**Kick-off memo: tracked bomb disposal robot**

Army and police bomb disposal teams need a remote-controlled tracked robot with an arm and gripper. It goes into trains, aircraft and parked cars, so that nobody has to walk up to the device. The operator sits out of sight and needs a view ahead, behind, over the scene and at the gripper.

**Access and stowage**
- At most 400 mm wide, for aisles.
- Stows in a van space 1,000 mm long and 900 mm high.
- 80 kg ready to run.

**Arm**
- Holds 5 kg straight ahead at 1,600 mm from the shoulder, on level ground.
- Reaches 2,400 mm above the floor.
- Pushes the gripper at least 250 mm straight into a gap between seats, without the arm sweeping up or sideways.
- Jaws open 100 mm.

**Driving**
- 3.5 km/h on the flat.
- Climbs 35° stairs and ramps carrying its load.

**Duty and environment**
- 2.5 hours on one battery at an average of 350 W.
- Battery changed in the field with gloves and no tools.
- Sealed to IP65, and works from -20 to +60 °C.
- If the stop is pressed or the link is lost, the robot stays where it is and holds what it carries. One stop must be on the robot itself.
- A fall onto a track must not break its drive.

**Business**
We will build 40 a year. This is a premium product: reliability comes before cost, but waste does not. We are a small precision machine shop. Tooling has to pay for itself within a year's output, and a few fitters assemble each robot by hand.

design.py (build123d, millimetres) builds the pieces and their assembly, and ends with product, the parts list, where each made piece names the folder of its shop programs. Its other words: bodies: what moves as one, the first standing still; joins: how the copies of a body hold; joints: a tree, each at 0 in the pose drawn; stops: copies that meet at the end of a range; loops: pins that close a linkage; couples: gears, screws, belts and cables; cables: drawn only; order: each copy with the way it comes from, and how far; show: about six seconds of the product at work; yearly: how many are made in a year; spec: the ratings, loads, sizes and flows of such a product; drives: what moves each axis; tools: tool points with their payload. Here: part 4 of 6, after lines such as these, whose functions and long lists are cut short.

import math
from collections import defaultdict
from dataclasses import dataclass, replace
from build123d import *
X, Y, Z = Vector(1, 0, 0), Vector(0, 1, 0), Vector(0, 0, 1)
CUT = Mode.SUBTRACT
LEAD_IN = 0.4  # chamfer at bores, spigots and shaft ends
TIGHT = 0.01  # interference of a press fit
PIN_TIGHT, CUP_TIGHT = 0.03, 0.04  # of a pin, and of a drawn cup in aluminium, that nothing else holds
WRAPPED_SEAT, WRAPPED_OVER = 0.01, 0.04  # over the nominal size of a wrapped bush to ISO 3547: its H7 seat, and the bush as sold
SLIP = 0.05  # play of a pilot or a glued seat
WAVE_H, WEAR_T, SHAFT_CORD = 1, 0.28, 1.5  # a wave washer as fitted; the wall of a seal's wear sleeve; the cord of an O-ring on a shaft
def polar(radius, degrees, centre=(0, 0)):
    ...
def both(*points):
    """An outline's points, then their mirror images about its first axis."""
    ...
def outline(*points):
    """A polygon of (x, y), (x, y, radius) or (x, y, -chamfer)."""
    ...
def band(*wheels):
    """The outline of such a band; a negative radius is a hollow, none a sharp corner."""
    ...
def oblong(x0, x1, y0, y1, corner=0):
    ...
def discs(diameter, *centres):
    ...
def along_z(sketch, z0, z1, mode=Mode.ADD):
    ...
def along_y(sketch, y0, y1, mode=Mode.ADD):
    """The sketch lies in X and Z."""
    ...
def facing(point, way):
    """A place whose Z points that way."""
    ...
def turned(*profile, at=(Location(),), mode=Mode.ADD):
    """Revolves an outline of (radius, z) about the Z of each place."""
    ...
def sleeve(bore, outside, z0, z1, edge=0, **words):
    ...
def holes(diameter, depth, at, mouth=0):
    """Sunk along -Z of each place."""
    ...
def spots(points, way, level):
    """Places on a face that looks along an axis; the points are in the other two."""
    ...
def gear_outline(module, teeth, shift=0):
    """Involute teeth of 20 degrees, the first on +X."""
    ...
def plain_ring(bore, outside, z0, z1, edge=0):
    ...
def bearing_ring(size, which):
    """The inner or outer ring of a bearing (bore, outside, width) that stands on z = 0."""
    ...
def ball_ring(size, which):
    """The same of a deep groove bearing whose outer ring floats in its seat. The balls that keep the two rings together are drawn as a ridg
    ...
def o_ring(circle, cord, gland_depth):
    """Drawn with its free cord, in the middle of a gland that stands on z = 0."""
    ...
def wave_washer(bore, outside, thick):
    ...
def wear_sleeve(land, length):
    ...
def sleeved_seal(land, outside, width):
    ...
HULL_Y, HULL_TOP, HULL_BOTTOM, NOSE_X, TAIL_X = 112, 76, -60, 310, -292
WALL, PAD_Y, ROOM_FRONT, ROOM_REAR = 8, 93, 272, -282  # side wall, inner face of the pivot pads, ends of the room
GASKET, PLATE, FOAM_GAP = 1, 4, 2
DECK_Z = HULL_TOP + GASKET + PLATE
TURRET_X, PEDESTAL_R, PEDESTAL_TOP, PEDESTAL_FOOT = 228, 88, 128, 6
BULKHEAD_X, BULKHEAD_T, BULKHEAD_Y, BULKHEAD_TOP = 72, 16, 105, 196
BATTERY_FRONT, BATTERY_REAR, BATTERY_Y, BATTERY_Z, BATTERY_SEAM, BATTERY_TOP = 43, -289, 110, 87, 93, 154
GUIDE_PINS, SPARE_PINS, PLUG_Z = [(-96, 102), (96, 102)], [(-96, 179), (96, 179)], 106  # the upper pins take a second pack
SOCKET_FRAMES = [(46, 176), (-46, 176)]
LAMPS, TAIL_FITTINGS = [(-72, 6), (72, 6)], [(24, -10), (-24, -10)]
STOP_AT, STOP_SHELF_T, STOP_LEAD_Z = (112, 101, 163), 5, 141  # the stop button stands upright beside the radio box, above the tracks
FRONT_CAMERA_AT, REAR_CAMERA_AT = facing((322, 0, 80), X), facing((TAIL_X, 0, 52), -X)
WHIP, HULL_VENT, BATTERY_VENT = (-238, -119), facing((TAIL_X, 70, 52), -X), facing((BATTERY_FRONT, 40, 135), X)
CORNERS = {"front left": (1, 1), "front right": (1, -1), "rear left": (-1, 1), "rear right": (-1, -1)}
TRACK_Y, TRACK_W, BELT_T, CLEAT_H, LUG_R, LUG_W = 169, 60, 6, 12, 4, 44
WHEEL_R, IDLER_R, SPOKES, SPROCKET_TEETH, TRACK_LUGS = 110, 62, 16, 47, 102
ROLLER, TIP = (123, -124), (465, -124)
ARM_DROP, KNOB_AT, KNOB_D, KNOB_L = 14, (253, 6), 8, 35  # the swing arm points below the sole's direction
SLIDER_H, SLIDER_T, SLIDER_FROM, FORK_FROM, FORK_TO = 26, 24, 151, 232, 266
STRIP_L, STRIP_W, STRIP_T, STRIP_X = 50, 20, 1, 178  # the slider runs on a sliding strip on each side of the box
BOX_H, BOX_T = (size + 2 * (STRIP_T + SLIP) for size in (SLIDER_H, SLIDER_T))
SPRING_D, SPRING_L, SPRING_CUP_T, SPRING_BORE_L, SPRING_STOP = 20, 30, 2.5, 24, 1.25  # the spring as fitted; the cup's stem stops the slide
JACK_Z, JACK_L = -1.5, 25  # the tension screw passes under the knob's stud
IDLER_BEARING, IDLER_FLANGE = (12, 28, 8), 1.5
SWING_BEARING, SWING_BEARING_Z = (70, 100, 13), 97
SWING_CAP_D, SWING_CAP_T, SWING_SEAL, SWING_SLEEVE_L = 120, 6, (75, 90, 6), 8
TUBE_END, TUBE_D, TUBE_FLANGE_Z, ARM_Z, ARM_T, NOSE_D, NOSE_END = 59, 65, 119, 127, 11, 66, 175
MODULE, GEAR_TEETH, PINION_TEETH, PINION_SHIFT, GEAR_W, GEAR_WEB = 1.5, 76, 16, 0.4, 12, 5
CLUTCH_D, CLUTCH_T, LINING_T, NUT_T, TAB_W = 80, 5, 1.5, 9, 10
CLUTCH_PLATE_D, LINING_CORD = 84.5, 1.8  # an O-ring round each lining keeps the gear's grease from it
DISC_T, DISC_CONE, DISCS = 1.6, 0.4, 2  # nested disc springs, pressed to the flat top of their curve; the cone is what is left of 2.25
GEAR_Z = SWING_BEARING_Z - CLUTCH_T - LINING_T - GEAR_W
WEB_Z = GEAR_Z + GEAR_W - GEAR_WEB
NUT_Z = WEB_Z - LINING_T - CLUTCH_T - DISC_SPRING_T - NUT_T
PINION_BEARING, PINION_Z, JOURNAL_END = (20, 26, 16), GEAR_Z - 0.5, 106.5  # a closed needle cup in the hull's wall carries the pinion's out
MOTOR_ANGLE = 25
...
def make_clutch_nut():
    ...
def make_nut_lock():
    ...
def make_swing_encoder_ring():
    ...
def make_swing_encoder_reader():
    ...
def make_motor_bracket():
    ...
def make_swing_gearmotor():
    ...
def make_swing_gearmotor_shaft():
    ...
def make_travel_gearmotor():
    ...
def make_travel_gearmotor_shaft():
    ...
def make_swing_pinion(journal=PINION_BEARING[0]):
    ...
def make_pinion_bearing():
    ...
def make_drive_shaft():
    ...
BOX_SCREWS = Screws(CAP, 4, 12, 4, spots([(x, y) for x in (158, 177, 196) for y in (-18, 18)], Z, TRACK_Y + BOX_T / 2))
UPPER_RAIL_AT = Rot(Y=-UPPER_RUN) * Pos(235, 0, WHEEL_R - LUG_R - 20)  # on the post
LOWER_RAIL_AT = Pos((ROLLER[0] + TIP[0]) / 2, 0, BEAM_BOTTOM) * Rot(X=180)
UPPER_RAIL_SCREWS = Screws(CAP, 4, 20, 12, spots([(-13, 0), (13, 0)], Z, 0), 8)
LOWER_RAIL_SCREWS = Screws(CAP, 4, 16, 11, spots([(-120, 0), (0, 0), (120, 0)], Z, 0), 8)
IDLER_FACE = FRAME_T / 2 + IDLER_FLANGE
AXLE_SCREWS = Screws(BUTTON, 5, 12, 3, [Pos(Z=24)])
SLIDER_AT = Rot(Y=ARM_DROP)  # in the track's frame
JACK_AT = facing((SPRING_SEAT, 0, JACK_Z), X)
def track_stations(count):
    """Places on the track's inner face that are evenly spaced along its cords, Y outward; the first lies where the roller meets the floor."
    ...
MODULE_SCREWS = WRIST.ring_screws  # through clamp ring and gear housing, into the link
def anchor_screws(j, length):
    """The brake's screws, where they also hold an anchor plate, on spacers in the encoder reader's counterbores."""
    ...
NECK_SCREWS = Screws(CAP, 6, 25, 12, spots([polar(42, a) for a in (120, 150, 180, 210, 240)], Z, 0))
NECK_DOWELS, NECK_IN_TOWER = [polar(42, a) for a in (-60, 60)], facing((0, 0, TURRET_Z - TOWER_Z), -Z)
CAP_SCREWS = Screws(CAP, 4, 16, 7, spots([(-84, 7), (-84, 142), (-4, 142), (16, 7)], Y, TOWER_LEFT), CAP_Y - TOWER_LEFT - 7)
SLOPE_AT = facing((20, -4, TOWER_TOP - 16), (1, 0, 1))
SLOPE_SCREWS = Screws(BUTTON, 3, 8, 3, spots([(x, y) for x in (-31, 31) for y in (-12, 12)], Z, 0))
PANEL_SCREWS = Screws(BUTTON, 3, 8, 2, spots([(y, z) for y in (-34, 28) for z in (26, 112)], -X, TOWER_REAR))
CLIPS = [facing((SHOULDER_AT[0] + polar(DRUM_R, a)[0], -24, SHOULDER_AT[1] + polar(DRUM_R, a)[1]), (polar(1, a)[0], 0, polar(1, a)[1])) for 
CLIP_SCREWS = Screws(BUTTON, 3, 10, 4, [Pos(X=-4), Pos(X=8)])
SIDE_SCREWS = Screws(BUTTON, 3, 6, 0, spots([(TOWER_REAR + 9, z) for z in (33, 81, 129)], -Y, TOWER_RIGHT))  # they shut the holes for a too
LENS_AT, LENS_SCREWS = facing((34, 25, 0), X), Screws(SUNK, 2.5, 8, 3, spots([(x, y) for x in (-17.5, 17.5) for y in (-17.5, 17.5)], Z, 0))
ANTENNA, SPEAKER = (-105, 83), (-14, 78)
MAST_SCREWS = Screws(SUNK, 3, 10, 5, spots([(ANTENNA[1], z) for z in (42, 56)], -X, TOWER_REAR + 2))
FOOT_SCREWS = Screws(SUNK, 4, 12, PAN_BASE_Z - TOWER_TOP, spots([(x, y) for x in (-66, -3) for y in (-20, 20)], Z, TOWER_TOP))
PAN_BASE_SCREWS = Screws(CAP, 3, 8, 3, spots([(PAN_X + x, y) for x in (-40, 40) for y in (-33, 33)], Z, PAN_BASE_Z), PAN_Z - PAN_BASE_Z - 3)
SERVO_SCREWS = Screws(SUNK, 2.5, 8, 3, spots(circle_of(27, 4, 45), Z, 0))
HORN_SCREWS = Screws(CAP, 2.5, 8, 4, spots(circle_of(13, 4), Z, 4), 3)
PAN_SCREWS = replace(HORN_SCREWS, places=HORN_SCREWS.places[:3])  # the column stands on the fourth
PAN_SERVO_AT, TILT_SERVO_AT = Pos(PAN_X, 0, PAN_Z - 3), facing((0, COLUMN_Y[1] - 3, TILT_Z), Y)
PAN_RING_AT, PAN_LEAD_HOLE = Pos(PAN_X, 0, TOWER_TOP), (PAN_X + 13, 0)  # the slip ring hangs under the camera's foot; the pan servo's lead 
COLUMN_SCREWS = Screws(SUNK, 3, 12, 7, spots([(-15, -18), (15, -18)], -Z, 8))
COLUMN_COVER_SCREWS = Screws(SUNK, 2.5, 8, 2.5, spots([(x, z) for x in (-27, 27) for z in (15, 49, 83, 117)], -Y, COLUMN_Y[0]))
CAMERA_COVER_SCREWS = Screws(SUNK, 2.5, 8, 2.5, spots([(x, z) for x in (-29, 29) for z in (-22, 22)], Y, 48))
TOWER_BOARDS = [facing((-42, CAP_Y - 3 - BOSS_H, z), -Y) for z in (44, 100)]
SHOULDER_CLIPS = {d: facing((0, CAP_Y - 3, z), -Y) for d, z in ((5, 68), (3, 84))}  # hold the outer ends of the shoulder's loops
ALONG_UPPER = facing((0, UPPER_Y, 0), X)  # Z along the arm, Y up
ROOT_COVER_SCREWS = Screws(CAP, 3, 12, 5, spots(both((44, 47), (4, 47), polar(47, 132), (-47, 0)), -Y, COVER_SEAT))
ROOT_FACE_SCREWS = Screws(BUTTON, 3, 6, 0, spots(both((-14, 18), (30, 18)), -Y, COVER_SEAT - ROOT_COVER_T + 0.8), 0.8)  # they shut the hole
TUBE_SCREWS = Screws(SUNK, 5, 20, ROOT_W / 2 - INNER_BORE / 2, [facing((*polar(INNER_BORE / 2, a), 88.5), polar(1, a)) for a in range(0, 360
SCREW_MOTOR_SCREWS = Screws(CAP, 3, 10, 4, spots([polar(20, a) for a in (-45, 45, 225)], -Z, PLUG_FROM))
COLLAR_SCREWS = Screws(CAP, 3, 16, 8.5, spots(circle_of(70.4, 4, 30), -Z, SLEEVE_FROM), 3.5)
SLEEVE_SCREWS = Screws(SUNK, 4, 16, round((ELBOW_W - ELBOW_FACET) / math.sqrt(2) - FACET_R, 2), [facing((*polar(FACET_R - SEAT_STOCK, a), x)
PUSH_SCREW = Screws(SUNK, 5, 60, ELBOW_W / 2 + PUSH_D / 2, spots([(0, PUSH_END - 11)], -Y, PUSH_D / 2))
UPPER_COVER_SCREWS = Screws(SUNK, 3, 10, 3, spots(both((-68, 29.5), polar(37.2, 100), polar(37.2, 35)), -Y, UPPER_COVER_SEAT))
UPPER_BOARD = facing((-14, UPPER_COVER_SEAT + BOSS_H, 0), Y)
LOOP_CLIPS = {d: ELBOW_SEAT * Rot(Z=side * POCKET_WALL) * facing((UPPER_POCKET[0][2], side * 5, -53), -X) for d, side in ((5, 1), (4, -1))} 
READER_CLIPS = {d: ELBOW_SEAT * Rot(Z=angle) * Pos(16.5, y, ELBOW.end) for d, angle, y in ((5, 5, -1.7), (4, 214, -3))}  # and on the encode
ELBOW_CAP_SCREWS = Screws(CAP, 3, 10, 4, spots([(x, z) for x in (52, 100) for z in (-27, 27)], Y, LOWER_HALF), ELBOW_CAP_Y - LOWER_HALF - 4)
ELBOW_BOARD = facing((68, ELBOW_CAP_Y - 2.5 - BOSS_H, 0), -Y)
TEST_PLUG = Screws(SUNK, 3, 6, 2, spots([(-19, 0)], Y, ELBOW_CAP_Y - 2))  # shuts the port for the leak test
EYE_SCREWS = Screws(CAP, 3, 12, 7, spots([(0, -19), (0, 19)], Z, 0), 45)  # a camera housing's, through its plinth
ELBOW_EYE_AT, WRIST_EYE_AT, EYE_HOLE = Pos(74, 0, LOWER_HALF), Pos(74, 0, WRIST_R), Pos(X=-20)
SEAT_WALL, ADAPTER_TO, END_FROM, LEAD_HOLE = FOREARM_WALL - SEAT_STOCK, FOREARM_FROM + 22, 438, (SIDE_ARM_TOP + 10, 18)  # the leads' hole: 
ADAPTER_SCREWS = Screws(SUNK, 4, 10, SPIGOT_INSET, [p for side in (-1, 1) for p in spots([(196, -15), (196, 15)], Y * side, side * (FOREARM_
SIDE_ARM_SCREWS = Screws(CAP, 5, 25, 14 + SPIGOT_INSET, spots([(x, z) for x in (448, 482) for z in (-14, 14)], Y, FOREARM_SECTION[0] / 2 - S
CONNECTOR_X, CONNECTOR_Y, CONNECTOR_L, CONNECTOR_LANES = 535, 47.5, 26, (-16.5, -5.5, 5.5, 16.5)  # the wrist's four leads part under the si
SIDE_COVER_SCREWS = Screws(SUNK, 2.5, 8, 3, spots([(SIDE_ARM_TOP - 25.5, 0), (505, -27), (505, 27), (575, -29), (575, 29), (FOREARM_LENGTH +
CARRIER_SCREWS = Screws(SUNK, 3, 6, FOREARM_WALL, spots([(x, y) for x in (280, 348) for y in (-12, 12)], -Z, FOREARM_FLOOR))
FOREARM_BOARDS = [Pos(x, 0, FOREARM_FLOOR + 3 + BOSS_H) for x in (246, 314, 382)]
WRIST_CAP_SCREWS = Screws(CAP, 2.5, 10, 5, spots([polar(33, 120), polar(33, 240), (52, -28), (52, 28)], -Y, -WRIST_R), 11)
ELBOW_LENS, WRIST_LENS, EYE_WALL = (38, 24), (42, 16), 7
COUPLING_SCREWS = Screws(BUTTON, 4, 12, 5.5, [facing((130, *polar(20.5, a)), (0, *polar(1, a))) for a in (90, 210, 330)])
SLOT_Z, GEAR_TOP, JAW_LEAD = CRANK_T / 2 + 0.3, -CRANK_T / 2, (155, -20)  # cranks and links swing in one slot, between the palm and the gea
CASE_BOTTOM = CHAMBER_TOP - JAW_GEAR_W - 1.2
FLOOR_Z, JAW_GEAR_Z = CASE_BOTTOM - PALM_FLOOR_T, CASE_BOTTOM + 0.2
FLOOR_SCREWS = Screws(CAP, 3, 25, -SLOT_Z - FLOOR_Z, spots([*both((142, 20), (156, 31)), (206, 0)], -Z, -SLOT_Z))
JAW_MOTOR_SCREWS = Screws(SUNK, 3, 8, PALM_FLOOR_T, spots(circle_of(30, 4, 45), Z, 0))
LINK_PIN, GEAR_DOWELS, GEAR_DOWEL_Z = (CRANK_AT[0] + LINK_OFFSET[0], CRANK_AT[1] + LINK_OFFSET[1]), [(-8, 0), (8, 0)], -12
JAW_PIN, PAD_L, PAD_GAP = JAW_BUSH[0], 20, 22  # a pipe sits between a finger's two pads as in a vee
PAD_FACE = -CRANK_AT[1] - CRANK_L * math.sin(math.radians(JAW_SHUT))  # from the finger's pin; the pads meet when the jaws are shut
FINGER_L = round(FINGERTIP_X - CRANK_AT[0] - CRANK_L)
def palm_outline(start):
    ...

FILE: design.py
def make_palm_floor():
    with BuildPart() as floor:
        along_z(palm_outline(PALM_FROM + 1), FLOOR_Z, CASE_BOTTOM)
        holes(JAW_PIN + 0.02, PALM_FLOOR_T, spots(both(CRANK_AT), Z, CASE_BOTTOM))
        holes(14 + SLIP, PALM_FLOOR_T, spots([JAW_MOTOR], Z, CASE_BOTTOM))
        holes(3.2, PALM_FLOOR_T, spots([JAW_LEAD], Z, CASE_BOTTOM))
        FLOOR_SCREWS.clear()
        JAW_MOTOR_SCREWS.moved(Pos(*JAW_MOTOR, FLOOR_Z)).clear()
    return floor.part


def make_jaw_gearmotor():
    with BuildPart() as case:
        turned((0, -35), (17, -35, -1.5), (17, -21), (21, -21, -1), (21, 0), (7, 0), (7, 3), (4.05, 3), (4.05, -8), (0, -8))
        JAW_MOTOR_SCREWS.tap()
    return case.part


def spline_corners(hub):
    """DIN 5480, centred on its flanks, which are drawn straight"""
    d, module, teeth = JAW_SPLINE
    root, tip = (d / 2 - module * k for k in ((1, 0) if hub else (1.1, 0.1)))
    half = lambda r: math.degrees((math.pi * module / 4 + (d / 2 - 0.55 * module - r) * math.tan(math.radians(30)) + 0.01 * hub) / r)
    return [polar(r, k * 360 / teeth + side * half(r)) for k in range(teeth) for r, side in ((root, -1), (tip, -1), (tip, 1), (root, 1))]


def make_jaw_gearmotor_shaft():
    with BuildPart() as shaft:
        sleeve(0, JAW_SPLINE[0], -7.9, 4)
        along_z(outline(*spline_corners(False)), 4, 4 + JAW_GEAR_W)
    return shaft.part


def make_jaw_pinion(pilot=0):
    with BuildPart() as pinion:  # the chamber's roof keeps it on its spline
        along_z(gear_outline(JAW_MODULE, JAW_PINION_TEETH), 0, JAW_GEAR_W)
        along_z(discs(pilot) if pilot else outline(*spline_corners(True)), 0, JAW_GEAR_W, CUT)  # the blank has a pilot hole for the broach
    return pinion.part


JAW_PHASE = 90 + 90 / JAW_TEETH  # a quarter pitch off the crank, so that two like gears mesh


def make_jaw_gear(stock=0):
    wide, top, r = JAW_GEAR_W + 0.8, GEAR_TOP - JAW_GEAR_Z, JAW_SEAL[0] / 2 + stock
    with BuildPart() as gear:  # the seal runs on its ground hub
        along_z(gear_outline(JAW_MODULE, JAW_TEETH), 0, wide)
        turned((0, 1), (r + 1, 1), (r + 1, wide), (r, wide, 0.5), (r, top, -LEAD_IN), (0, top))
        holes(JAW_GEAR_BORE - 2 * stock, top, [Rot(X=180)], LEAD_IN)
        holes(*PIN_GLAND, [Pos(Z=top)])
        holes(4 + PILOT_PLAY, GEAR_TOP - GEAR_DOWEL_Z + 1.5, [Rot(Z=-JAW_PHASE) * p for p in spots(GEAR_DOWELS, Z, top)])  # the crank's dowels are bonded in these
    return gear.part


def bush_seats(*places):
    holes(JAW_BUSH[1] + WRAPPED_SEAT, CRANK_T, spots(places, Z, CRANK_T / 2))


def make_jaw_crank():
    with BuildPart() as crank:
        along_z(band((*GEAR_DOWELS[0], 5.5), (0, 0, 7.5), (CRANK_L, 0, 6.5), (0, 0, 7.5)), -CRANK_T / 2, CRANK_T / 2)
        bush_seats((0, 0), (CRANK_L, 0))
        holes(4 - TIGHT, CRANK_T, spots(GEAR_DOWELS, Z, CRANK_T / 2))
    return crank.part


def make_jaw_link():
    eye, half, blend = 6.5, 3.5, 6
    waist = lambda side: [(x, side * (half + blend), -blend) for x in (8.5, CRANK_L - 8.5)[::-side]]
    with BuildPart() as link:
        along_z(band((0, 0, eye), *waist(-1), (CRANK_L, 0, eye), *waist(1)), -CRANK_T / 2, CRANK_T / 2)
        bush_seats((0, 0), (CRANK_L, 0))
    return link.part


def make_jaw_bush():
    return plain_ring(JAW_BUSH[0] + SLIP, JAW_BUSH[1] + WRAPPED_OVER, -JAW_BUSH[2] / 2, JAW_BUSH[2] / 2, 0.2)  # once it is pressed in, a mandrel sizes it to 0.02 over its m6 pin


def make_finger():
    (u, v), back = LINK_OFFSET, PAD_FACE + 3
    with BuildPart() as finger:
        along_z(outline((-6, back, 4), (FINGER_L, back), (FINGER_L, back + 5, 2), (FINGER_L - 26, 7, 10), (14, 7, 10), (u + 3, v + 8, 6), (u - 9, v + 3, 6), (u - 5, v - 7, 4), (-8, 2, 4)), -PALM_TOP, PALM_TOP)
        along_y(oblong(u - 20, 10, -CRANK_T / 2 - 0.2, CRANK_T / 2 + 0.2, 3.2), -20, 30, CUT)
        holes(10, 14, spots([(x, 0) for x in (22, 36)], Y, 8))
        holes(JAW_PIN - PIN_TIGHT, 2 * PALM_TOP, spots([(0, 0), LINK_OFFSET], Z, PALM_TOP))
    return finger.part


def make_finger_pad():
    with BuildPart() as pad:
        along_y(oblong(FINGER_L - PAD_L, FINGER_L, -PALM_TOP, PALM_TOP, 2), PAD_FACE, PAD_FACE + 3)
    return pad.part


def dowel(diameter, length):
    return plain_ring(0, diameter, 0, length, 0.1 * diameter)


# ---------------------------------------------------------------- where each copy lies, and the order in which it is put there
PLACES, BODIES, JOINS = defaultdict(list), defaultdict(list), []


class Bench:
    """A stage of the assembly. Places and ways are given in its frame; copies are numbered as they are put."""

    def __init__(self, frame, body, name=None, steps=None):
        self.frame, self.body, self.name, self.steps = frame, body, name, [] if steps is None else steps

    def at(self, place=Location(), body=None):
        """The same stage, seen from another place or for another body."""
        return Bench(self.frame * place, body or self.body, self.name, self.steps)

    def aside(self, name):
        return Bench(self.frame, self.body, name)

    def point(self, *xyz):
        return [round(v, 3) for v in (self.frame * Pos(*xyz)).position]

    def way(self, way):
        return [round(v, 5) for v in (self.frame * Pos(way)).position - self.frame.position]

    def copy(self, piece, place=Location(), body=None):
        PLACES[piece].append(self.frame * place)
        BODIES[body or self.body].append(name := f"{piece}-{len(PLACES[piece])}")
        return name

    def step(self, copies, way, travel=250, **words):
        """way: where they come from, or several moves from their place outward."""
        how = {"path": [self.way(w) for w in way]} if isinstance(way, list) else {"from": self.way(way), "travel": travel} if way else {}
        self.steps.append({"put": copies, **how, **words})

    def put(self, piece, way, place=Location(), join=None, **words):
        self.step([name := self.copy(piece, place)], way, **words)
        if join:
            JOINS.append([name, *join])
        return name

    def each(self, piece, way, places, join=None):
        self.step(names := [self.copy(piece, p) for p in places], way)
        JOINS.extend([name, *join] for name in names if join)
        return names

    def pair(self, fixed, moving, body, way, place=Location()):
        """The two parts of a bought unit; the second belongs to another body."""
        self.step(names := [self.copy(fixed, place), self.copy(moving, place, body)], way)
        return names

    def bearing(self, piece, body, way, z, shaft=None, housing=None):
        """The outer ring belongs to another body; the rings are pressed onto the shaft and into the housing named."""
        rings = self.pair(f"{piece} inner", f"{piece} outer", body, way, Pos(Z=z))
        JOINS.extend([ring, seat, "press"] for ring, seat in zip(rings, (shaft, housing)) if seat)
        return rings

    def fit(self, group, way):
        self.steps.append({"group": group.name, "steps": group.steps})
        self.step(["@" + group.name], way)

    def screw(self, screws):
        ways = defaultdict(list)
        for place in screws.places:
            ways[tuple(round(v, 4) for v in place.z_axis.direction)].append(place * Pos(Z=screws.grip))
        return [name for way, places in ways.items() for name in self.each(screws.name, Vector(way), places)]

    def board(self, place, piece="Driver board", *screws):
        self.put(piece, place.z_axis.direction, place)
        self.screw(board_screws(place, *screws))


JOINTS, COUPLES, DRIVES, LOOPS, STOPS = [], [], [], [], []


def hinge(name, on, moves, bench, axis=Z, span=None):
    JOINTS.append({"name": name, "type": "hinge", "on": on, "moves": moves, "at": bench.point(0, 0, 0), "axis": bench.way(axis), **({"range": [round(v, 1) for v in span]} if span else {})})


def drive(joint, by, rated, peak, speed):
    DRIVES.append({"joint": joint, "by": list(by), "rated": rated, "peak": peak, "speed": speed, "brake": True})


def couple(follows, driver, ratio, between, **words):
    COUPLES.append({"follows": follows, "drive": driver, "ratio": ratio, "between": list(between), **words})


# Glue on metal is retaining compound, which lets go when it is warmed; on sockets, rubber and glass it is sealant.
def glue(*copies):
    JOINS.append([*copies, "glue"])


def wheel_turn(corner):
    """Turns a drive wheel until its sprocket takes the track's lugs."""
    _, arm, track = corner_frames(*CORNERS[corner])
    middle = min((p.position for p in track_stations(TRACK_LUGS)), key=lambda p: (p - Vector(polar(WHEEL_R, 150))).length)
    lug = (arm.inverse() * track * Pos(middle.X, 0, middle.Y)).position
    return Rot(Z=math.degrees(math.atan2(lug.Y, lug.X)))


def build_corner(main, corner, hull):
    """Swing tube with the travel drive inside, its bearing, gear and clutch, and the swing motor."""
    front, left = CORNERS[corner]
    fixed, arm, _ = corner_frames(front, left)
    flipper, wheel, pinion = (f"{corner} {part}" for part in ("track unit", "wheel", "pinion"))
    on_hull, on_arm = main.at(fixed), main.at(arm, flipper)
    on_hull.put("Pinion bearing", Z, Pos(*SWING_MOTOR, PAD_Y + 0.2), (hull, "press"))
    tube = on_arm.aside(f"{corner} swing tube")
    swing_tube = tube.put("Swing tube", None)
    tube.put("Swing wear sleeve", -Z, Pos(Z=TUBE_FLANGE_Z - 0.5 - SWING_SLEEVE_L), (swing_tube, "press"))
    tube.put("Dowel 5x14", Z, Pos(*ARM_DOWEL, TUBE_FLANGE_Z + 0.5), (swing_tube, "press"))
    tube.step(travel := [tube.copy("Travel gearmotor", Pos(Z=TRAVEL_MOTOR_Z)), tube.copy("Travel gearmotor shaft", Pos(Z=TRAVEL_MOTOR_Z) * wheel_turn(corner), wheel)], -Z)
    tube.screw(TRAVEL_SCREWS)
    shaft = tube.at(wheel_turn(corner), wheel).aside(f"{corner} drive shaft")
    drive_shaft = shaft.put("Drive shaft", None)
    for z, way in zip(DRIVE_BEARING_Z, (-Z, Z)):
        shaft.bearing("Drive bearing", flipper, way, z, drive_shaft)
    tube.put("Drive wave washer", Z, Pos(Z=DRIVE_BEARING_Z[0] - WAVE_H))
    tube.fit(shaft, Z)
    cap = Bench(on_hull.frame, "hull", f"{corner} bearing cap")
    cap.put("Swing seal", Z, Pos(Z=HULL_Y), (cap.put("Swing bearing cap", None), "press"))
    tube.fit(cap, -Z)
    tube.bearing("Swing bearing", "hull", -Z, SWING_BEARING_Z, swing_tube)
    on_arm.fit(tube, Z)
    on_hull.screw(SWING_CAP_SCREWS)

    def way_in(z, thick):  # lowered between the two travel motors, then slid outward
        return [Z * (-z - thick / 2), arm.inverse().z_axis.direction * 160]

    def thread_on(piece, z, thick, turn=0, **words):
        return on_arm.put(piece, way_in(z, thick), Pos(Z=z) * Rot(Z=turn), **words)

    # The gear drives the tube through the clutch, which is set to slip at 200 N m, 42 at the gearhead, and still holds 180 when each lining has worn 0.3; it is listed as one body with its track unit
    toward_pinion = (arm.inverse() * fixed * Rot(Z=MOTOR_ANGLE)).orientation.Z
    thread_on("Clutch plate", SWING_BEARING_Z - CLUTCH_T, CLUTCH_T)
    for piece in ("Friction ring", "Lining seal"):
        thread_on(piece, GEAR_Z + GEAR_W, LINING_T)
    gear = thread_on("Swing gear", GEAR_Z, GEAR_W, toward_pinion)
    for piece in ("Friction ring", "Lining seal"):
        thread_on(piece, WEB_Z - LINING_T, LINING_T)
    thread_on("Clutch plate", WEB_Z - LINING_T - CLUTCH_T, CLUTCH_T)
    for k in reversed(range(DISCS)):
        thread_on("Disc spring", NUT_Z + NUT_T + k * DISC_T, DISC_T + DISC_CONE)
    nut = on_arm.at(Pos(Z=NUT_Z)).aside(f"{corner} clutch nut")
    nut.put("Clutch nut", None)
    nut.put("Nut lock", Y, NUT_LOCK)
    on_arm.fit(nut, way_in(NUT_Z, NUT_T))
    thread_on("Swing encoder ring", 0, TUBE_END + NUT_Z - 1, join=(swing_tube, "glue"))

    motor = on_hull.aside(f"{corner} swing motor")
    motor.put("Motor bracket", None)
    seat, turn = motor.at(Pos(*SWING_MOTOR, BRACKET_Z)), Rot(Z=MOTOR_ANGLE + 180 + 180 / PINION_TEETH)
    seat.step(swing := [seat.copy("Swing gearmotor"), seat.copy("Swing gearmotor shaft", turn, pinion)], -Z)
    seat.screw(GEARMOTOR_SCREWS)
    small = seat.at(body=pinion).put("Swing pinion", Z, Pos(Z=PINION_Z - BRACKET_Z) * turn, (swing[1], "glue"))
    motor.put("Swing encoder reader", -Z)
    motor.screw(READER_SCREWS)

    def mount_motor():
        on_hull.fit(motor, [Z * (PAD_Y - JOURNAL_END - 0.5), Vector(*polar(6, 50)), Y * 160])
        on_hull.each("Dowel 5x20", Z, [Pos(x, y, PAD_Y - 8) for x, y in BRACKET_DOWELS], (hull, "press"))
        on_hull.screw(BRACKET_SCREWS)

    up = Z * (-front * left)
    hinge(f"{corner} swing", "hull", flipper, on_hull, up, (-75, 100))
    hinge(pinion, "hull", pinion, seat, up)
    hinge(wheel, flipper, wheel, on_arm, Z * left)
    couple(pinion, f"{corner} swing", -GEAR_TEETH / PINION_TEETH, (small, gear))
    drive(f"{corner} swing", swing, 138, 180, 20)
    drive(wheel, travel, 20, 40, 565)
    return mount_motor

def build_track_unit(main, corner):
    front, left = CORNERS[corner]
    _, arm, track = corner_frames(front, left)
    flipper, wheel = f"{corner} track unit", f"{corner} wheel"
    on_arm, on_track = main.at(arm, flipper), main.at(track, flipper)
    box = on_arm.put("Swing arm", Z)
    on_arm.screw(ARM_SCREWS)
    walls = [Pos(STRIP_X, side * BOX_H / 2, TRACK_Y) * Rot(X=90 * side) for side in (-1, 1)]
    on_arm.each("Sliding strip", Z, [Pos(STRIP_X, 0, TRACK_Y - BOX_T / 2), *walls], (box, "glue"))
    nose = on_arm.put("Nose cap", Z)
    on_arm.screw(NOSE_CAP_SCREWS)
    on_arm.put("Drive seal", Z, Pos(Z=NOSE_END + NOSE_CAP_SCREWS.grip - DRIVE_SEAL[2]), (nose, "press"))
    frame = on_track.aside(f"{corner} track frame")
    bare = frame.put("Track frame", None)
    for piece, place, screws in (("Upper rail", UPPER_RAIL_AT, UPPER_RAIL_SCREWS), ("Lower rail", LOWER_RAIL_AT, LOWER_RAIL_SCREWS)):
        frame.at(place).put(piece, Z)
        frame.at(place).screw(screws)
    idlers = []
    for name, (x, z) in ((f"{corner} roller", ROLLER), (f"{corner} tip idler", TIP)):
        sides = [frame.at(facing((x, 0, z), Y * side) * Rot(Z=x), name) for side in (1, -1)]
        sides[1].bearing("Idler bearing", flipper, Z, IDLER_FACE - IDLER_BEARING[2], housing=bare)
        sides[0].put("Idler axle", Z)
        sides[0].bearing("Idler bearing", flipper, Z, IDLER_FACE - IDLER_BEARING[2], housing=bare)
        for side in sides:
            disc = side.put("Idler disc", Z)
            side.screw(AXLE_SCREWS)
        hinge(name, flipper, name, sides[0], Z * front)
        idlers.append((name, disc))
    slider, outward = frame.at(SLIDER_AT), Y * front * left
    slider.put("Slider", -X)
    slider.put("Tension screw", -X, JACK_AT * Pos(Z=SPRING_L + SPRING_CUP_T + JACK_L))
    slider.put("Spring cup", -X, JACK_AT)
    slider.put("Tension spring", -X, JACK_AT)
    pin = slider.at(Location(Plane(Vector(KNOB_AT[0], 0, KNOB_AT[1]) + outward * SLIDER_T / 2, x_dir=Z, z_dir=outward)))
    pin.put("Frame knob", Z)
    pin.put("Knob nut", -Z, facing((0, 0, -SLIDER_T), -Z))
    on_wheel = Bench(on_arm.frame * wheel_turn(corner), wheel, steps=main.steps)
    spokes = on_wheel.aside(f"{corner} drive wheel")
    rim = spokes.put("Drive wheel", None)
    spokes.put("Wheel spacer", -Z)
    sprocket = spokes.put("Sprocket", -Z)
    spokes.screw(SPROCKET_SCREWS)
    # Frame and wheel are laid into the slack track on the bench, and all go on together with the tension screw backed out.
    # It is then run in until the cup's stem bottoms, and backed off one turn: the spring gives 1030 N, and each strand 450.
    frame.fit(spokes, outward)
    belt = frame.put("Track", None, in_place="wound")
    JOINS.append([belt, frame.put("Track cords", None, in_place="wound"), "overmould"])  # they come in the track
    on_arm.fit(frame, Z)
    on_wheel.screw(WHEEL_SCREWS)
    on_wheel.put("Hub cap", Z, join=(rim, "press"))
    cover = on_arm.aside(f"{corner} box cover")
    cover.put("Sliding strip", -Z, Pos(STRIP_X, 0, TRACK_Y + BOX_T / 2 - STRIP_T), (cover.put("Box cover", None), "glue"))
    on_arm.fit(cover, Z)
    on_arm.screw(BOX_SCREWS)
    for name, disc in idlers:
        COUPLES.append({"follows": name, "drive": wheel, "between": [disc, sprocket], "belt": belt})


def build_joint(bench, j, size, motor, name, turns, rating, span=None, sense=1, pose=0, rides=False, anchor=None):
    """Builds a drive into the housing on the bench; its output belongs to the link "turns". A drive that rides sits in the outer link of the two.
    anchor: for a joint with a slip ring, its torque tube's place and the length of the screws that hold it."""
    flip = -1 if rides else 1
    rotor_body, output = f"{name} rotor", bench.at(Rot(Z=flip * sense * pose), turns)
    hub = output.aside(f"{name} output")
    bare_hub = hub.put(f"{size} hub", None)
    tube = hub.put(f"{size} cable tube", Z, join=(bare_hub, "glue"))
    hub.put("Dowel {}x{}".format(*j.dowel), -Z, Pos(*j.dowel_at, -0.4 * j.dowel[1]), (bare_hub, "press"))
    hub.bearing(f"{size} bearing", bench.body, -Z, 0, bare_hub)
    bench.fit(hub, -Z)
    ring = bench.aside(f"{name} clamp ring")
    ring.put(f"{size} seal", -Z, Pos(Z=j.seal[2] - j.ring[1]) * Rot(X=180), (ring.put(f"{size} clamp ring", None), "press"))
    if j is not WRIST:
        bench.fit(ring, -Z)
        bench.screw(j.ring_screws)
    flex = output.put(f"{motor} flexspline", Z, shift := Pos(Z=j.hub - MOTORS[motor].hub), (bare_hub, "glue"))
    output.screw(j.cup_screws)
    fixed, fast = bench.at(shift), bench.at(shift, rotor_body)
    fixed.put(f"{motor} circular spline", Z)
    unit, m = fixed.aside(f"{name} motor"), MOTORS[motor]
    spinning = unit.at(body=rotor_body)
    housing = unit.put(f"{motor} motor housing", None)
    windings = unit.put(f"{motor} stator", Z, join=(housing, "glue"))
    spindle = spinning.aside(f"{name} rotor shaft")
    shaft = spindle.put(f"{motor} rotor shaft", None)
    magnets = spindle.put(f"{motor} rotor", Z, join=(shaft, "glue"))
    for piece, depth in (("Tube seal", TUBE_BUSH_L + TUBE_SEAL_L), ("Tube bush", TUBE_BUSH_L)):
        spindle.put(f"{piece} {j.tube[1]}", Z, Pos(Z=m.brake_z + 6 - depth), (shaft, "press"))
    balls = f"Rotor bearing {j.shaft[0]}"
    glue(spindle.bearing(balls, bench.body, -Z, m.housing_z + 2, shaft)[1], housing)
    spindle.bearing(balls, bench.body, Z, m.rear_z, shaft)
    unit.fit(spindle, Z)
    unit.put(f"Rotor wave washer {j.shaft[1]}", Z, Pos(Z=m.rear_z + j.shaft[2]))
    unit.put(f"{motor} end shield", Z)
    generator = spinning.put(f"{motor} wave generator", -Z, join=(shaft, "glue"))
    bench.fit(unit, Z)
    bench.screw(j.long_screws)
    glue(fixed.pair(f"{motor} brake", f"{motor} brake disc", rotor_body, Z)[1], shaft)
    fixed.put(f"{motor} encoder reader", Z)
    output.put(f"{motor} encoder ring", Z, shift, (tube, "glue"))
    if anchor:
        bench.each(f"{size} anchor spacer", Z, [p * Pos(Z=j.brake_screws.grip) for p in j.brake_screws.places])
        stay = bench.aside(f"{name} torque tube")  # laser welded from the back in a jig; the bore's mouth is then rounded for the leads
        stay.put(f"{size} torque tube", -Z, Pos(Z=anchor[0]), (stay.put(f"{size} anchor plate", None), "weld"))
        bench.fit(stay, Z)
    bench.screw(anchor_screws(j, anchor[1]) if anchor else j.brake_screws)
    hinge(name, *(bench.body, turns)[::flip], bench, Z * sense, span and [end - pose for end in span])
    hinge(rotor_body, bench.body, rotor_body, bench, Z * sense)
    couple(rotor_body, name, -flip * j.ratio, (generator, flex), unit=True)
    drive(name, (windings, magnets), *rating)
    MOTOR_SEATS[name] = fixed, m
    return ring


MOTORS, MOTOR_SEATS = {"Size 32": SHOULDER, "Size 25": ELBOW, "Size 17": WRIST}, {}
TURRET_ANCHOR, WRIST_ANCHOR = (TURRET_RING_Z, 25), (FOREARM_RING_Z, 22)


def press_sleeve(seat, j, size, link):
    seat.put(f"{size} wear sleeve", Z, Pos(Z=-0.5 - j.ring[1]), (link, "press"))


def fit_link(bench, piece, way, j, size, seat=Location()):
    """A link gets its wear sleeve on the bench, and is then screwed to its joint's hub."""
    group = bench.aside(piece.lower())
    press_sleeve(group.at(seat), j, size, link := group.put(piece, None))
    bench.fit(group, way)
    bench.screw(j.link_screws.moved(seat))
    return link


def latest(piece):
    return f"{piece}-{len(PLACES[piece])}"


def fit_slip_ring(seat, piece, s, rotor_body):
    """The rotor's leads are drawn through the torque tube, and its lugs are turned to meet the fork."""
    seat.pair(piece, f"{piece} rotor", rotor_body, -Z)
    seat.screw(s.screws())


def fit_clips(bench, places, way, on):
    for d, place in places.items():
        bench.put(f"Lead clip {d}", way, place, (on, "glue"))  # with epoxy


def wrist_module(bench, name, turns, speed, *how, **words):
    """A small joint is built aside on its gear housing, and goes into its link whole."""
    module = bench.aside(f"{name} module")
    module.put("Wrist gear housing", None)
    ring = build_joint(module, WRIST, "Wrist", "Size 17", name, turns, (22, 37, speed), *how, **words)
    bench.fit(module, -Z)
    bench.fit(ring, -Z)
    bench.screw(MODULE_SCREWS)


def build_hull(main):
    hull = main.put("Hull", None)
    for mount_motor in [build_corner(main, corner, hull) for corner in CORNERS]:
        mount_motor()
    belly = main.aside("belly")
    belly.each("Standoff", -Z, STANDOFFS, (belly.put("Belly plate", None), "press"))  # they are clinched
    belly.put("Belly gasket", Z)
    for piece, place, points in BELLY_BOARDS:
        belly.board(place, piece, points, 5)
    belly.put("Contactor", Z, CONTACTOR_AT)
    belly.screw(CONTACTOR_SCREWS.moved(CONTACTOR_AT))
    main.fit(belly, -Z)
    main.screw(BELLY_SCREWS)
    nose, tail = main.aside("nose"), main.aside("tail")
    nose.put("Nose plate", None)
    nose.each("Lamp", X, spots(LAMPS, X, NOSE_FACE))
    for place in spots(LAMPS, X, NOSE_FACE):
        nose.screw(LAMP_SCREWS.moved(place))
    nose.put("Nose gasket", -X)
    main.fit(nose, X)
    main.screw(NOSE_SCREWS)
    tail.put("Tail plate", None)
    for piece, place in zip(("Main switch", "Data socket"), spots(TAIL_FITTINGS, -X, TAIL_FACE)):
        tail.put(piece, -X, place)
    tail.each("Control nut", X, spots(TAIL_FITTINGS, -X, TAIL_X - GASKET))
    tail.put("Tail gasket", X)
    main.fit(tail, -X)
    main.screw(TAIL_SCREWS)
    main.put("Vent", -X, HULL_VENT)
    main.put("Cable bush", Z, Pos(*RADIO_HOLE, PEDESTAL_TOP), (main.put("Pedestal", Z), "glue"))
    main.screw(PEDESTAL_SCREWS)
    for place in (FRONT_CAMERA_AT, REAR_CAMERA_AT):
        camera = main.at(place).put("Drive camera", Z)
        main.at(place).screw(CAMERA_SCREWS)
        main.at(place).put("Camera window", Z, Pos(Z=10), (camera, "glue"))


def build_deck(main):
    deck, wall = main.aside("deck"), main.aside("bulkhead")
    deck.each("Clinch nut", -Z, spots(THUMB_SCREWS, -Z, DECK_Z - PLATE), (deck.put("Deck plate", None), "press"))
    for skid in SKIDS:
        deck.at(Pos(Y=skid)).put("Battery skid", Z)
        deck.at(Pos(Y=skid)).screw(SKID_SCREWS)
    bulkhead = wall.put("Bulkhead", None)
    wall.each("Guide pin", -X, spots(GUIDE_PINS + SPARE_PINS, -X, BULKHEAD_X))
    wall.screw(PIN_SCREWS)
    wall.put("Foam ring", X, facing((BULKHEAD_X + BULKHEAD_T, 0, PLUG_Z), X), (bulkhead, "glue"))
    wall.put("Battery socket", -X, facing((BULKHEAD_X, 0, PLUG_Z), -X), (bulkhead, "glue"))
    wall.each("Socket frame", -X, spots(SOCKET_FRAMES, -X, BULKHEAD_X), (bulkhead, "glue"))
    wall.each("Accessory socket", -X, spots(SOCKET_FRAMES, -X, BULKHEAD_X), (bulkhead, "glue"))
    for place, screws in ((Location(), HANDLE_SCREWS), (Pos(X=2 * BULKHEAD_X - HANDLE_T) * Rot(Z=180), HANDLE_SCREWS.moved(Pos(Y=-192)))):
        wall.put("Handle", -X, place)
        wall.screw(screws)
    box = wall.aside("radio box")
    shell = box.put("Radio box", None)
    for piece in ("Cable bush", "Foam ring"):
        box.put(piece, -Z, facing((*RADIO_HOLE, PEDESTAL_TOP + FOAM_GAP), -Z), (shell, "glue"))
    box.put("Radio", -X)
    box.screw(RADIO_SCREWS)
    box.put("Radio socket", X, RADIO_SOCKET, (shell, "glue"))
    box.put("Radio socket cap", Y, RADIO_SOCKET)
    wall.fit(box, X)
    wall.screw(RADIO_BOX_SCREWS)
    wall.put("Stop button", Z, Pos(*STOP_AT))
    wall.put("Control nut", -Z, Pos(*STOP_AT) * Pos(Z=-STOP_SHELF_T))
    deck.fit(wall, Z)
    deck.screw(BULKHEAD_SCREWS)
    deck.put("Computer", -Z)
    deck.screw(COMPUTER_SCREWS)
    deck.put("Whip antenna", Z, Pos(*WHIP, DECK_Z))
    deck.put("Whip nut", -Z, facing((*WHIP, DECK_Z - PLATE), -Z))
    main.put("Deck gasket", Z)
    main.fit(deck, Z)
    main.screw(DECK_SCREWS)
    main.screw(LIP_SCREWS)
    battery = main.aside("battery")
    case = battery.put("Battery case", None)
    battery.put("Battery plug", X, facing((BATTERY_FRONT, 0, PLUG_Z), X), (case, "glue"))
    battery.put("Charge socket", -X, facing((BATTERY_REAR, 0, 138), -X), (case, "glue"))
    battery.put("Vent", X, BATTERY_VENT)
    battery.each("Guide socket", X, spots(GUIDE_PINS, X, BATTERY_FRONT), (case, "glue"))
    floor = battery.aside("battery floor")
    floor.put("Battery floor", None)
    cells = floor.put("Cell pack", Z)
    floor.screw(PACK_SCREWS)
    floor.each("Cell pad", Z, [Pos(Y=y) for y in PACK_PADS], (cells, "glue"))
    battery.fit(floor, -Z)
    battery.screw(BATTERY_SCREWS)
    battery.screw(LUG_SCREWS)
    battery.each("Stacking stud", Z, spots(STACK_STUDS, Z, STUD_SEAT))
    catch = battery.aside("battery catch")
    catch.put("Battery catch", None)
    catch.put("Battery handle", -X)
    catch.screw(BOW_SCREWS)
    battery.fit(catch, -X)
    battery.screw(LOCK_SCREWS)
    main.fit(battery, -X)
    main.each("Thumb screw", Z, spots(THUMB_SCREWS, Z, DECK_Z + CATCH_FOOT))


def build_tower(main):
    seat = main.at(TURRET_SEAT)
    turret = seat.aside("turret joint")
    turret.put("Turret flange", None)
    build_joint(turret, TURRET, "Turret", "Size 25", "turret", "tower", (87, 170, 30), (-205, 205), -1, anchor=TURRET_ANCHOR)
    seat.fit(turret, -Z)
    seat.screw(FLANGE_SCREWS)
    neck = fit_link(seat.at(body="tower"), "Neck", -Z, TURRET, "Turret")
    fit_slip_ring(seat.at(Pos(Z=TURRET_RING_Z), "tower"), "Turret slip ring", TURRET_RING, "hull")
    tower = Bench(TOWER_AT, "tower", steps=main.steps)
    tower.each("Dowel 5x14", Z, [Pos(x, y, -7.5) for x, y in NECK_DOWELS], (neck, "press"))
    tower.put("Tower", Z)
    tower.screw(NECK_SCREWS)
    tower.screw(SIDE_SCREWS)
    build_joint(tower.at(SHOULDER_SEAT), SHOULDER, "Shoulder", "Size 32", "shoulder", "upper arm", (255, 370, 20), (-35, 170), -1, SHOULDER_POSE)
    tower.at(SHOULDER_SEAT * Rot(Z=-SHOULDER_POSE), "upper arm").put("Lead grip", Z, Pos(Z=SHOULDER.encoder_z - LEAD_GRIP_L), (latest("Shoulder cable tube"), "press"))
    cap = tower.aside("tower cap")
    fit_clips(cap, SHOULDER_CLIPS, -Y, cap.put("Tower cap", None))
    for place in TOWER_BOARDS:
        cap.board(place)
    bracket = cap.put("Antenna bracket", -X)
    cap.screw(MAST_SCREWS)
    cap.put("Antenna", Z, Pos(*ANTENNA), (bracket, "glue"))
    tower.fit(cap, Y)
    tower.screw(CAP_SCREWS)
    for piece, place, screws in (("Service plate", SLOPE_AT, SLOPE_SCREWS), *(("Cable clip", p, CLIP_SCREWS) for p in CLIPS)):
        tower.at(place).put(piece, Z)
        tower.at(place).screw(screws)
    panel = tower.put("Tower panel", -X)
    tower.screw(PANEL_SCREWS)
    tower.put("Loudspeaker", -X, join=(panel, "glue"))

    foot = tower.aside("camera foot")
    foot.put("Camera foot", None)
    fit_slip_ring(foot.at(PAN_RING_AT), "Pan slip ring", PAN_RING, "camera column")
    tower.fit(foot, Z)
    tower.screw(FOOT_SCREWS)
    head = tower.aside("pan-tilt head")
    head.put("Pan base", None)
    head.put("Servo seal", -Z, PAN_SERVO_AT)
    pan = head.pair("Camera servo", "Camera servo output", "camera column", -Z, PAN_SERVO_AT)
    head.screw(SERVO_SCREWS.moved(PAN_SERVO_AT))
    column = Bench(PAN_AT, "camera column", "camera column")
    column.put("Camera column", None)
    column.put("Servo seal", -Y, TILT_SERVO_AT)
    column.step(tilt := [column.copy("Camera servo", TILT_SERVO_AT), column.copy("Camera servo output", TILT_SERVO_AT * Rot(Z=-TILT_POSE), "camera")], -Y)
    column.screw(SERVO_SCREWS.moved(TILT_SERVO_AT))
    column.put("Column cover", -Y)
    column.screw(COLUMN_COVER_SCREWS)
    plate = column.aside("pan plate")
    plate.put("Pan torque tube", Z, Pos(Z=TOWER_TOP - PAN_Z), (plate.put("Pan plate", None), "press"))
    column.fit(plate, -Z)
    column.screw(COLUMN_SCREWS)
    head.fit(column, Z)
    head.at(PAN_SERVO_AT, "camera column").screw(PAN_SCREWS)
    tower.fit(head, Z)
    tower.screw(PAN_BASE_SCREWS)
    camera = Bench(CAMERA_AT, "camera", steps=main.steps)
    housing = camera.put("Zoom housing", Y)
    camera.screw(HORN_SCREWS.moved(facing((0, COLUMN_Y[1] - 3, 0), Y)))
    camera.put("Zoom camera", Y, join=(housing, "glue"))
    camera.put("Zoom lens", X, LENS_AT, (housing, "glue"))
    camera.screw(LENS_SCREWS.moved(LENS_AT))
    camera.put("Zoom cover", Y)
    camera.screw(CAMERA_COVER_SCREWS)
    hinge("camera pan", "tower", "camera column", column, Z, (-170, 170))
    hinge("camera tilt", "camera column", "camera", camera, -Y, (-90 - TILT_POSE, 90 - TILT_POSE))
    drive("camera pan", pan, 1, 2, 60)
    drive("camera tilt", tilt, 1, 2, 60)


def build_upper_arm(main):
    upper = Bench(UPPER_AT, "upper arm", steps=main.steps)
    root = fit_link(upper, "Arm root", -Y, SHOULDER, "Shoulder", SHOULDER_OUT)
    inner = upper.at(ALONG_UPPER).aside("telescope")
    outer = Bench(SLEEVE_AT * ALONG_UPPER, "sleeve", steps=inner.steps)
    tube, piston = inner.put("Inner tube", None, KEY_TURN), inner.put("Piston ring", Z, KEY_TURN)
    for turn in (0, 180):
        inner.at(KEY_TURN * Rot(Z=turn)).put("Guide key", Y, join=(tube, "glue"))
    slide = outer.aside("sleeve")
    bare = slide.put("Sleeve", None)
    bush = slide.put("Guide bush", -Z, join=(bare, "press"))
    slide.put("Wiper", -Z)
    collar = slide.put("Collar", -Z)
    slide.screw(COLLAR_SCREWS)
    inner.fit(slide, -Z)
    screw = inner.aside("screw drive")
    spindle, rod = screw.at(body="ball screw"), Bench(outer.frame, "sleeve", steps=screw.steps)
    mount = screw.put("Screw mount", None)
    screw.pair("Screw bearing outer", "Screw bearing inner", "ball screw", -Z, Pos(Z=PLUG_TO - 2 - SCREW_BEARING[2]))
    screw.step(balls := [spindle.copy("Ball screw"), rod.copy("Ball nut")], Z)
    spindle.put("Screw lock nut", -Z)
    motor = screw.pair("Screw gearmotor", "Screw gearmotor shaft", "ball screw", -Z)
    screw.screw(SCREW_MOTOR_SCREWS)
    rod.put("Push tube", Z)
    screw.put("Guard tube", Z, join=(mount, "glue"), travel=600)
    inner.fit(screw, -Z)
    upper.fit(inner, X)
    glue(tube, root)
    upper.screw(TUBE_SCREWS.moved(ALONG_UPPER))
    upper.put("Root cover", -Y)
    upper.screw(ROOT_COVER_SCREWS)
    upper.screw(ROOT_FACE_SCREWS)
    elbow = Bench(SLEEVE_AT, "sleeve", steps=main.steps)
    housing = elbow.aside("upper elbow housing")
    press_sleeve(housing.at(ELBOW_SEAT), ELBOW, "Elbow", link := housing.put("Upper elbow housing", None))
    fit_clips(housing, LOOP_CLIPS, -Y, link)
    elbow.fit(housing, X)
    glue(link, bare)
    elbow.screw(SLEEVE_SCREWS.moved(ALONG_UPPER))
    elbow.screw(PUSH_SCREW.moved(ALONG_UPPER))
    JOINTS.append({"name": "telescope", "type": "slide", "on": "upper arm", "moves": "sleeve", "at": inner.point(0, 0, INNER_TO), "axis": inner.way(Z), "range": [-EXTENDED, STROKE - EXTENDED]})
    STOPS.extend([{"joint": "telescope", "at": -EXTENDED, "between": [collar, root]}, {"joint": "telescope", "at": STROKE - EXTENDED, "between": [bush, piston]}])
    hinge("ball screw", "upper arm", "ball screw", inner.at(Pos(Z=PLUG_TO)))
    couple("ball screw", "telescope", -360 / 4, balls, unit=True)
    drive("telescope", motor, 600, 1200, 40)
    return elbow


def fixed_camera(bench, piece, lens):
    bench.put("Camera plinth", Z)
    eye = bench.aside(piece.lower())
    housing = eye.put(piece, None)
    eye.put("Board camera", -Z, facing((lens[0], 0, lens[1]), X), (housing, "glue"))
    eye.put("Camera window", X, facing((lens[0] - 2, 0, lens[1]), X), (housing, "glue"))
    bench.fit(eye, Z)
    bench.screw(EYE_SCREWS)

def build_forearm(main, elbow):
    lower = Bench(FOREARM_AT, "elbow", "elbow")
    lower.put("Lower elbow housing", None)
    build_joint(lower.at(ELBOW_SEAT), ELBOW, "Elbow", "Size 25", "elbow", "sleeve", (87, 170, 30), (-170, 20), -1, ELBOW_POSE, rides=True)
    fit_clips(lower, READER_CLIPS, Y, latest("Size 25 encoder reader"))
    wrist_module(lower.at(ROLL_SEAT), "forearm roll", "forearm", 45, (-180, 180), -1, anchor=WRIST_ANCHOR)
    cap = lower.aside("elbow cap")
    cap.put("Elbow cap", None)
    cap.board(ELBOW_BOARD)
    cap.screw(TEST_PLUG)
    lower.fit(cap, Y)
    lower.screw(ELBOW_CAP_SCREWS)
    fixed_camera(lower.at(ELBOW_EYE_AT), "Elbow camera housing", ELBOW_LENS)
    elbow.fit(lower, Y)
    elbow.screw(ELBOW.link_screws.moved(ELBOW_SEAT))
    cover = elbow.aside("upper elbow cover")
    cover.put("Upper elbow cover", None)
    cover.board(UPPER_BOARD)
    elbow.fit(cover, -Y)
    elbow.screw(UPPER_COVER_SCREWS)

    forearm = Bench(FOREARM_AT, "forearm", steps=main.steps)
    adapter = fit_link(forearm, "Forearm adapter", X, WRIST, "Wrist", ROLL_SEAT)
    fit_slip_ring(forearm.at(ROLL_SEAT * Pos(Z=FOREARM_RING_Z)), "Forearm slip ring", FOREARM_RING, "elbow")
    tube = forearm.put("Forearm", X, join=(adapter, "glue"))
    forearm.screw(ADAPTER_SCREWS)
    carrier = forearm.aside("board carrier")
    carrier.put("Board carrier", None)
    for place in FOREARM_BOARDS:
        carrier.board(place)
    forearm.fit(carrier, X)
    forearm.screw(CARRIER_SCREWS)
    forearm.put("Forearm end", X)  # the carrier's leads were plugged in on the bench, and now hang out of the tube's side
    forearm.put("Forearm plug", -Y, facing((LEAD_HOLE[0], -FOREARM_SECTION[0] / 2, 0), -Y), (tube, "glue"))
    side = forearm.aside("side arm")
    press_sleeve(side.at(PITCH_OUT), WRIST, "Wrist", side_arm := side.put("Side arm", None))
    forearm.fit(side, Y)
    forearm.screw(SIDE_ARM_SCREWS)

    wrist = Bench(HAND_AT, "wrist", "wrist")
    wrist.put("Wrist body", None)
    wrist_module(wrist.at(PITCH_SEAT), "wrist pitch", "forearm", 45, (-95, 120), pose=WRIST_POSE, rides=True)
    cassette = wrist.at(PITCH_SEAT * Pos(Z=WRIST.end))
    cassette.put("Ribbon cassette", Z, join=(latest("Size 17 encoder reader"), "glue"))  # with neutral silicone sealant
    cassette.at(Rot(Z=-WRIST_POSE), "forearm").put("Ribbon spool", Z, join=(latest("Wrist cable tube"), "glue"))  # with epoxy
    wrist_module(wrist.at(GRIPPER_SEAT), "gripper roll", "gripper", 90, sense=-1, anchor=WRIST_ANCHOR)
    wrist.put("Wrist cap", -Y)
    wrist.screw(WRIST_CAP_SCREWS)
    fixed_camera(wrist.at(WRIST_EYE_AT), "Wrist camera housing", WRIST_LENS)
    forearm.fit(wrist, -Y)
    forearm.screw(WRIST.link_screws.moved(PITCH_OUT))
    forearm.each("Wrist connector", Y, [Pos(Z=z) for z in CONNECTOR_LANES], (side_arm, "glue"))
    forearm.put("Side arm cover", Y)
    forearm.screw(SIDE_COVER_SCREWS)


def build_gripper(main):
    hand = Bench(HAND_AT, "gripper", steps=main.steps)
    fit_link(hand.at(GRIPPER_SEAT), "Gripper collar", -Z, WRIST, "Wrist")
    grip = hand.aside("gripper")
    palm = grip.put("Palm", None)
    glue(grip.pair("Slip ring", "Slip ring rotor", "wrist", -X, GRIPPER_SEAT * Pos(Z=GRIPPER_RING_Z))[0], palm)
    box = grip.aside("gear case")
    case = box.put("Gear case", None)
    box.each("Jaw seal", Z, [Pos(x, y, -SLOT_Z) * Rot(X=180) for x, y in both(CRANK_AT)], (case, "press"))
    gears, sides = [], []

    def bushed(bench, piece):
        arm = bench.aside(bench.body)
        arm.each("Jaw bush", Z, [Location(), Pos(X=CRANK_L)], (bare := arm.put(piece, None), "press"))
        return arm, bare

    for side, name in ((1, "left"), (-1, "right")):
        pivot = box.at(Pos(CRANK_AT[0], side * CRANK_AT[1]) * Rot(Z=side * JAW_POSE), f"{name} crank")
        gears.append(pivot.put("Jaw gear", -Z, Pos(Z=JAW_GEAR_Z) * Rot(Z=JAW_PHASE)))
        pivot.put("Pin seal", Z, Pos(Z=GEAR_TOP - PIN_GLAND[1]))
        arm, crank = bushed(pivot, "Jaw crank")
        for pin in arm.each("Dowel 4x16", Z, [Pos(x, y, GEAR_DOWEL_Z) for x, y in GEAR_DOWELS], (crank, "press")):
            glue(pin, gears[-1])
        pivot.fit(arm, Z)
        sides.append((side, name))
        hinge("jaws" if side > 0 else "right crank", "gripper", pivot.body, pivot, Z, (JAW_SHUT - JAW_POSE, JAW_OPEN - JAW_POSE) if side > 0 else None)
    floor = box.aside("jaw motor")
    lid = floor.put("Palm floor", None)
    seat = floor.at(Pos(*JAW_MOTOR, FLOOR_Z))
    lag = (JAW_MOTOR_ANGLE - JAW_POSE - JAW_PHASE) * JAW_TEETH / JAW_PINION_TEETH
    turn = Rot(Z=JAW_MOTOR_ANGLE + 180 + 180 / JAW_PINION_TEETH + lag)
    seat.step(motor := [seat.copy("Jaw gearmotor"), seat.copy("Jaw gearmotor shaft", turn, "jaw pinion")], -Z)
    seat.screw(JAW_MOTOR_SCREWS)
    pinion = seat.at(body="jaw pinion").put("Jaw pinion", Z, Pos(Z=PALM_FLOOR_T + 0.5) * turn)
    box.fit(floor, -Z)
    grip.fit(box, -Z)
    grip.screw(FLOOR_SCREWS)
    for pin in grip.each("Dowel 6x32", Z, [Pos(x, y, FLOOR_Z) for x, y in both(CRANK_AT)], (palm, "press")):
        glue(pin, lid)  # which seals the floor's hole
    for side, name in sides:
        link = grip.at(Pos(LINK_PIN[0], side * LINK_PIN[1]) * Rot(Z=side * JAW_POSE), f"{name} link")
        link.fit(bushed(link, "Jaw link")[0], Y * side)
        grip.put("Dowel 6x20", Z, Pos(LINK_PIN[0], side * LINK_PIN[1], -10), (palm, "press"))
        tip, flip = grip.at(Pos(*polar(CRANK_L, side * JAW_POSE, (CRANK_AT[0], side * CRANK_AT[1]))), f"{name} finger"), Rot(X=90 - 90 * side)
        finger = tip.put("Finger", X, flip)
        tip.each("Finger pad", X, [flip, flip * Pos(X=-PAD_L - PAD_GAP)], (finger, "glue"))
        tip.each("Dowel 6x20", Z, [Pos(Z=-10), Pos(LINK_OFFSET[0], side * LINK_OFFSET[1], -10)], (finger, "press"))
        hinge(tip.body, f"{name} crank", tip.body, tip)
        hinge(link.body, "gripper", link.body, link)
        LOOPS.append({"between": [link.body, tip.body], "at": link.point(CRANK_L, 0, 0), "axis": link.way(Z)})
    hand.fit(grip, X)
    hand.screw(COUPLING_SCREWS)
    hinge("jaw pinion", "gripper", "jaw pinion", seat)
    couple("right crank", "jaws", -1, gears[::-1])
    couple("jaw pinion", "jaws", -JAW_TEETH / JAW_PINION_TEETH, (pinion, gears[0]))
    drive("jaws", motor, 15, 30, 26)
    return hand


ORDER = Bench(HULL_AT, "hull")
build_hull(ORDER)
build_deck(ORDER)
for corner_name in CORNERS:
    build_track_unit(ORDER, corner_name)
build_tower(ORDER)
build_forearm(ORDER, build_upper_arm(ORDER))
HAND = build_gripper(ORDER)


def copies(piece, shape):
    return [place * shape for place in PLACES[piece]]


if __name__ == "__main__":
    assembly = Compound(children=[
        *copies("Hull", make_hull()),  # Hull
        *copies("Pinion bearing", make_pinion_bearing()),  # Pinion bearing
        *copies("Swing tube", make_swing_tube()),  # Swing tube
        *copies("Travel gearmotor", make_travel_gearmotor()),  # Travel gearmotor
        *copies("Travel gearmotor shaft", make_travel_gearmotor_shaft()),  # Travel gearmotor shaft
        *copies("Drive shaft", make_drive_shaft()),  # Drive shaft
        *copies("Drive bearing inner", ball_ring(DRIVE_BEARING, "inner")),  # Drive bearing inner
        *copies("Drive bearing outer", ball_ring(DRIVE_BEARING, "outer")),  # Drive bearing outer
        *copies("Drive wave washer", wave_washer(47, DRIVE_BEARING[1], 0.6)),  # Drive wave washer
        *copies("Swing bearing cap", make_swing_bearing_cap()),  # Swing bearing cap
        *copies("Swing seal", sleeved_seal(*SWING_SEAL)),  # Swing seal
        *copies("Swing wear sleeve", wear_sleeve(SWING_SEAL[0], SWING_SLEEVE_L)),  # Swing wear sleeve
        *copies("Swing bearing inner", bearing_ring(SWING_BEARING, "inner")),  # Swing bearing inner
        *copies("Swing bearing outer", bearing_ring(SWING_BEARING, "outer")),  # Swing bearing outer
        *copies("Clutch plate", make_clutch_plate()),  # Clutch plate
        *copies("Friction ring", make_friction_ring()),  # Friction ring
        *copies("Lining seal", o_ring(CLUTCH_D + LINING_CORD, LINING_CORD, LINING_T)),  # Lining seal
        *copies("Swing gear", make_swing_gear()),  # Swing gear
        *copies("Disc spring", make_disc_spring()),  # Disc spring
        *copies("Clutch nut", make_clutch_nut()),  # Clutch nut
        *copies("Nut lock", make_nut_lock()),  # Nut lock
        *copies("Swing encoder ring", make_swing_encoder_ring()),  # Swing encoder ring
        *copies("Motor bracket", make_motor_bracket()),  # Motor bracket
        *copies("Swing gearmotor", make_swing_gearmotor()),  # Swing gearmotor
        *copies("Swing gearmotor shaft", make_swing_gearmotor_shaft()),  # Swing gearmotor shaft
        *copies("Swing pinion", make_swing_pinion()),  # Swing pinion
        *copies("Swing encoder reader", make_swing_encoder_reader()),  # Swing encoder reader
        *copies("Belly plate", make_belly_plate()),  # Belly plate
        *copies("Standoff", make_standoff()),  # Standoff
        *copies("Belly gasket", make_belly_gasket()),  # Belly gasket
        *copies("Driver board", make_driver_board()),  # Driver board
        *copies("Power board", make_power_board()),  # Power board
        *copies("Contactor", make_contactor()),  # Contactor
        *copies("Nose plate", make_nose_plate()),  # Nose plate
        *copies("Lamp", make_lamp()),  # Lamp
        *copies("Nose gasket", make_nose_gasket()),  # Nose gasket
        *copies("Tail plate", make_tail_plate()),  # Tail plate
        *copies("Stop button", make_stop_button()),  # Stop button
        *copies("Main switch", make_main_switch()),  # Main switch
        *copies("Data socket", make_data_socket()),  # Data socket
        *copies("Control nut", make_control_nut()),  # Control nut
        *copies("Tail gasket", make_tail_gasket()),  # Tail gasket
        *copies("Vent", make_vent()),  # Vent
        *copies("Pedestal", make_pedestal()),  # Pedestal
        *copies("Cable bush", make_cable_bush()),  # Cable bush
        *copies("Drive camera", make_drive_camera()),  # Drive camera
        *copies("Camera window", make_camera_window()),  # Camera window
        *copies("Deck plate", make_deck_plate()),  # Deck plate
        *copies("Clinch nut", make_clinch_nut()),  # Clinch nut
        *copies("Battery skid", make_battery_skid()),  # Battery skid
        *copies("Bulkhead", make_bulkhead()),  # Bulkhead
        *copies("Guide pin", make_guide_pin()),  # Guide pin
        *copies("Foam ring", make_foam_ring()),  # Foam ring
        *copies("Battery socket", make_battery_socket()),  # Battery socket
        *copies("Socket frame", make_socket_frame()),  # Socket frame
        *copies("Accessory socket", make_accessory_socket()),  # Accessory socket
        *copies("Handle", make_handle()),  # Handle
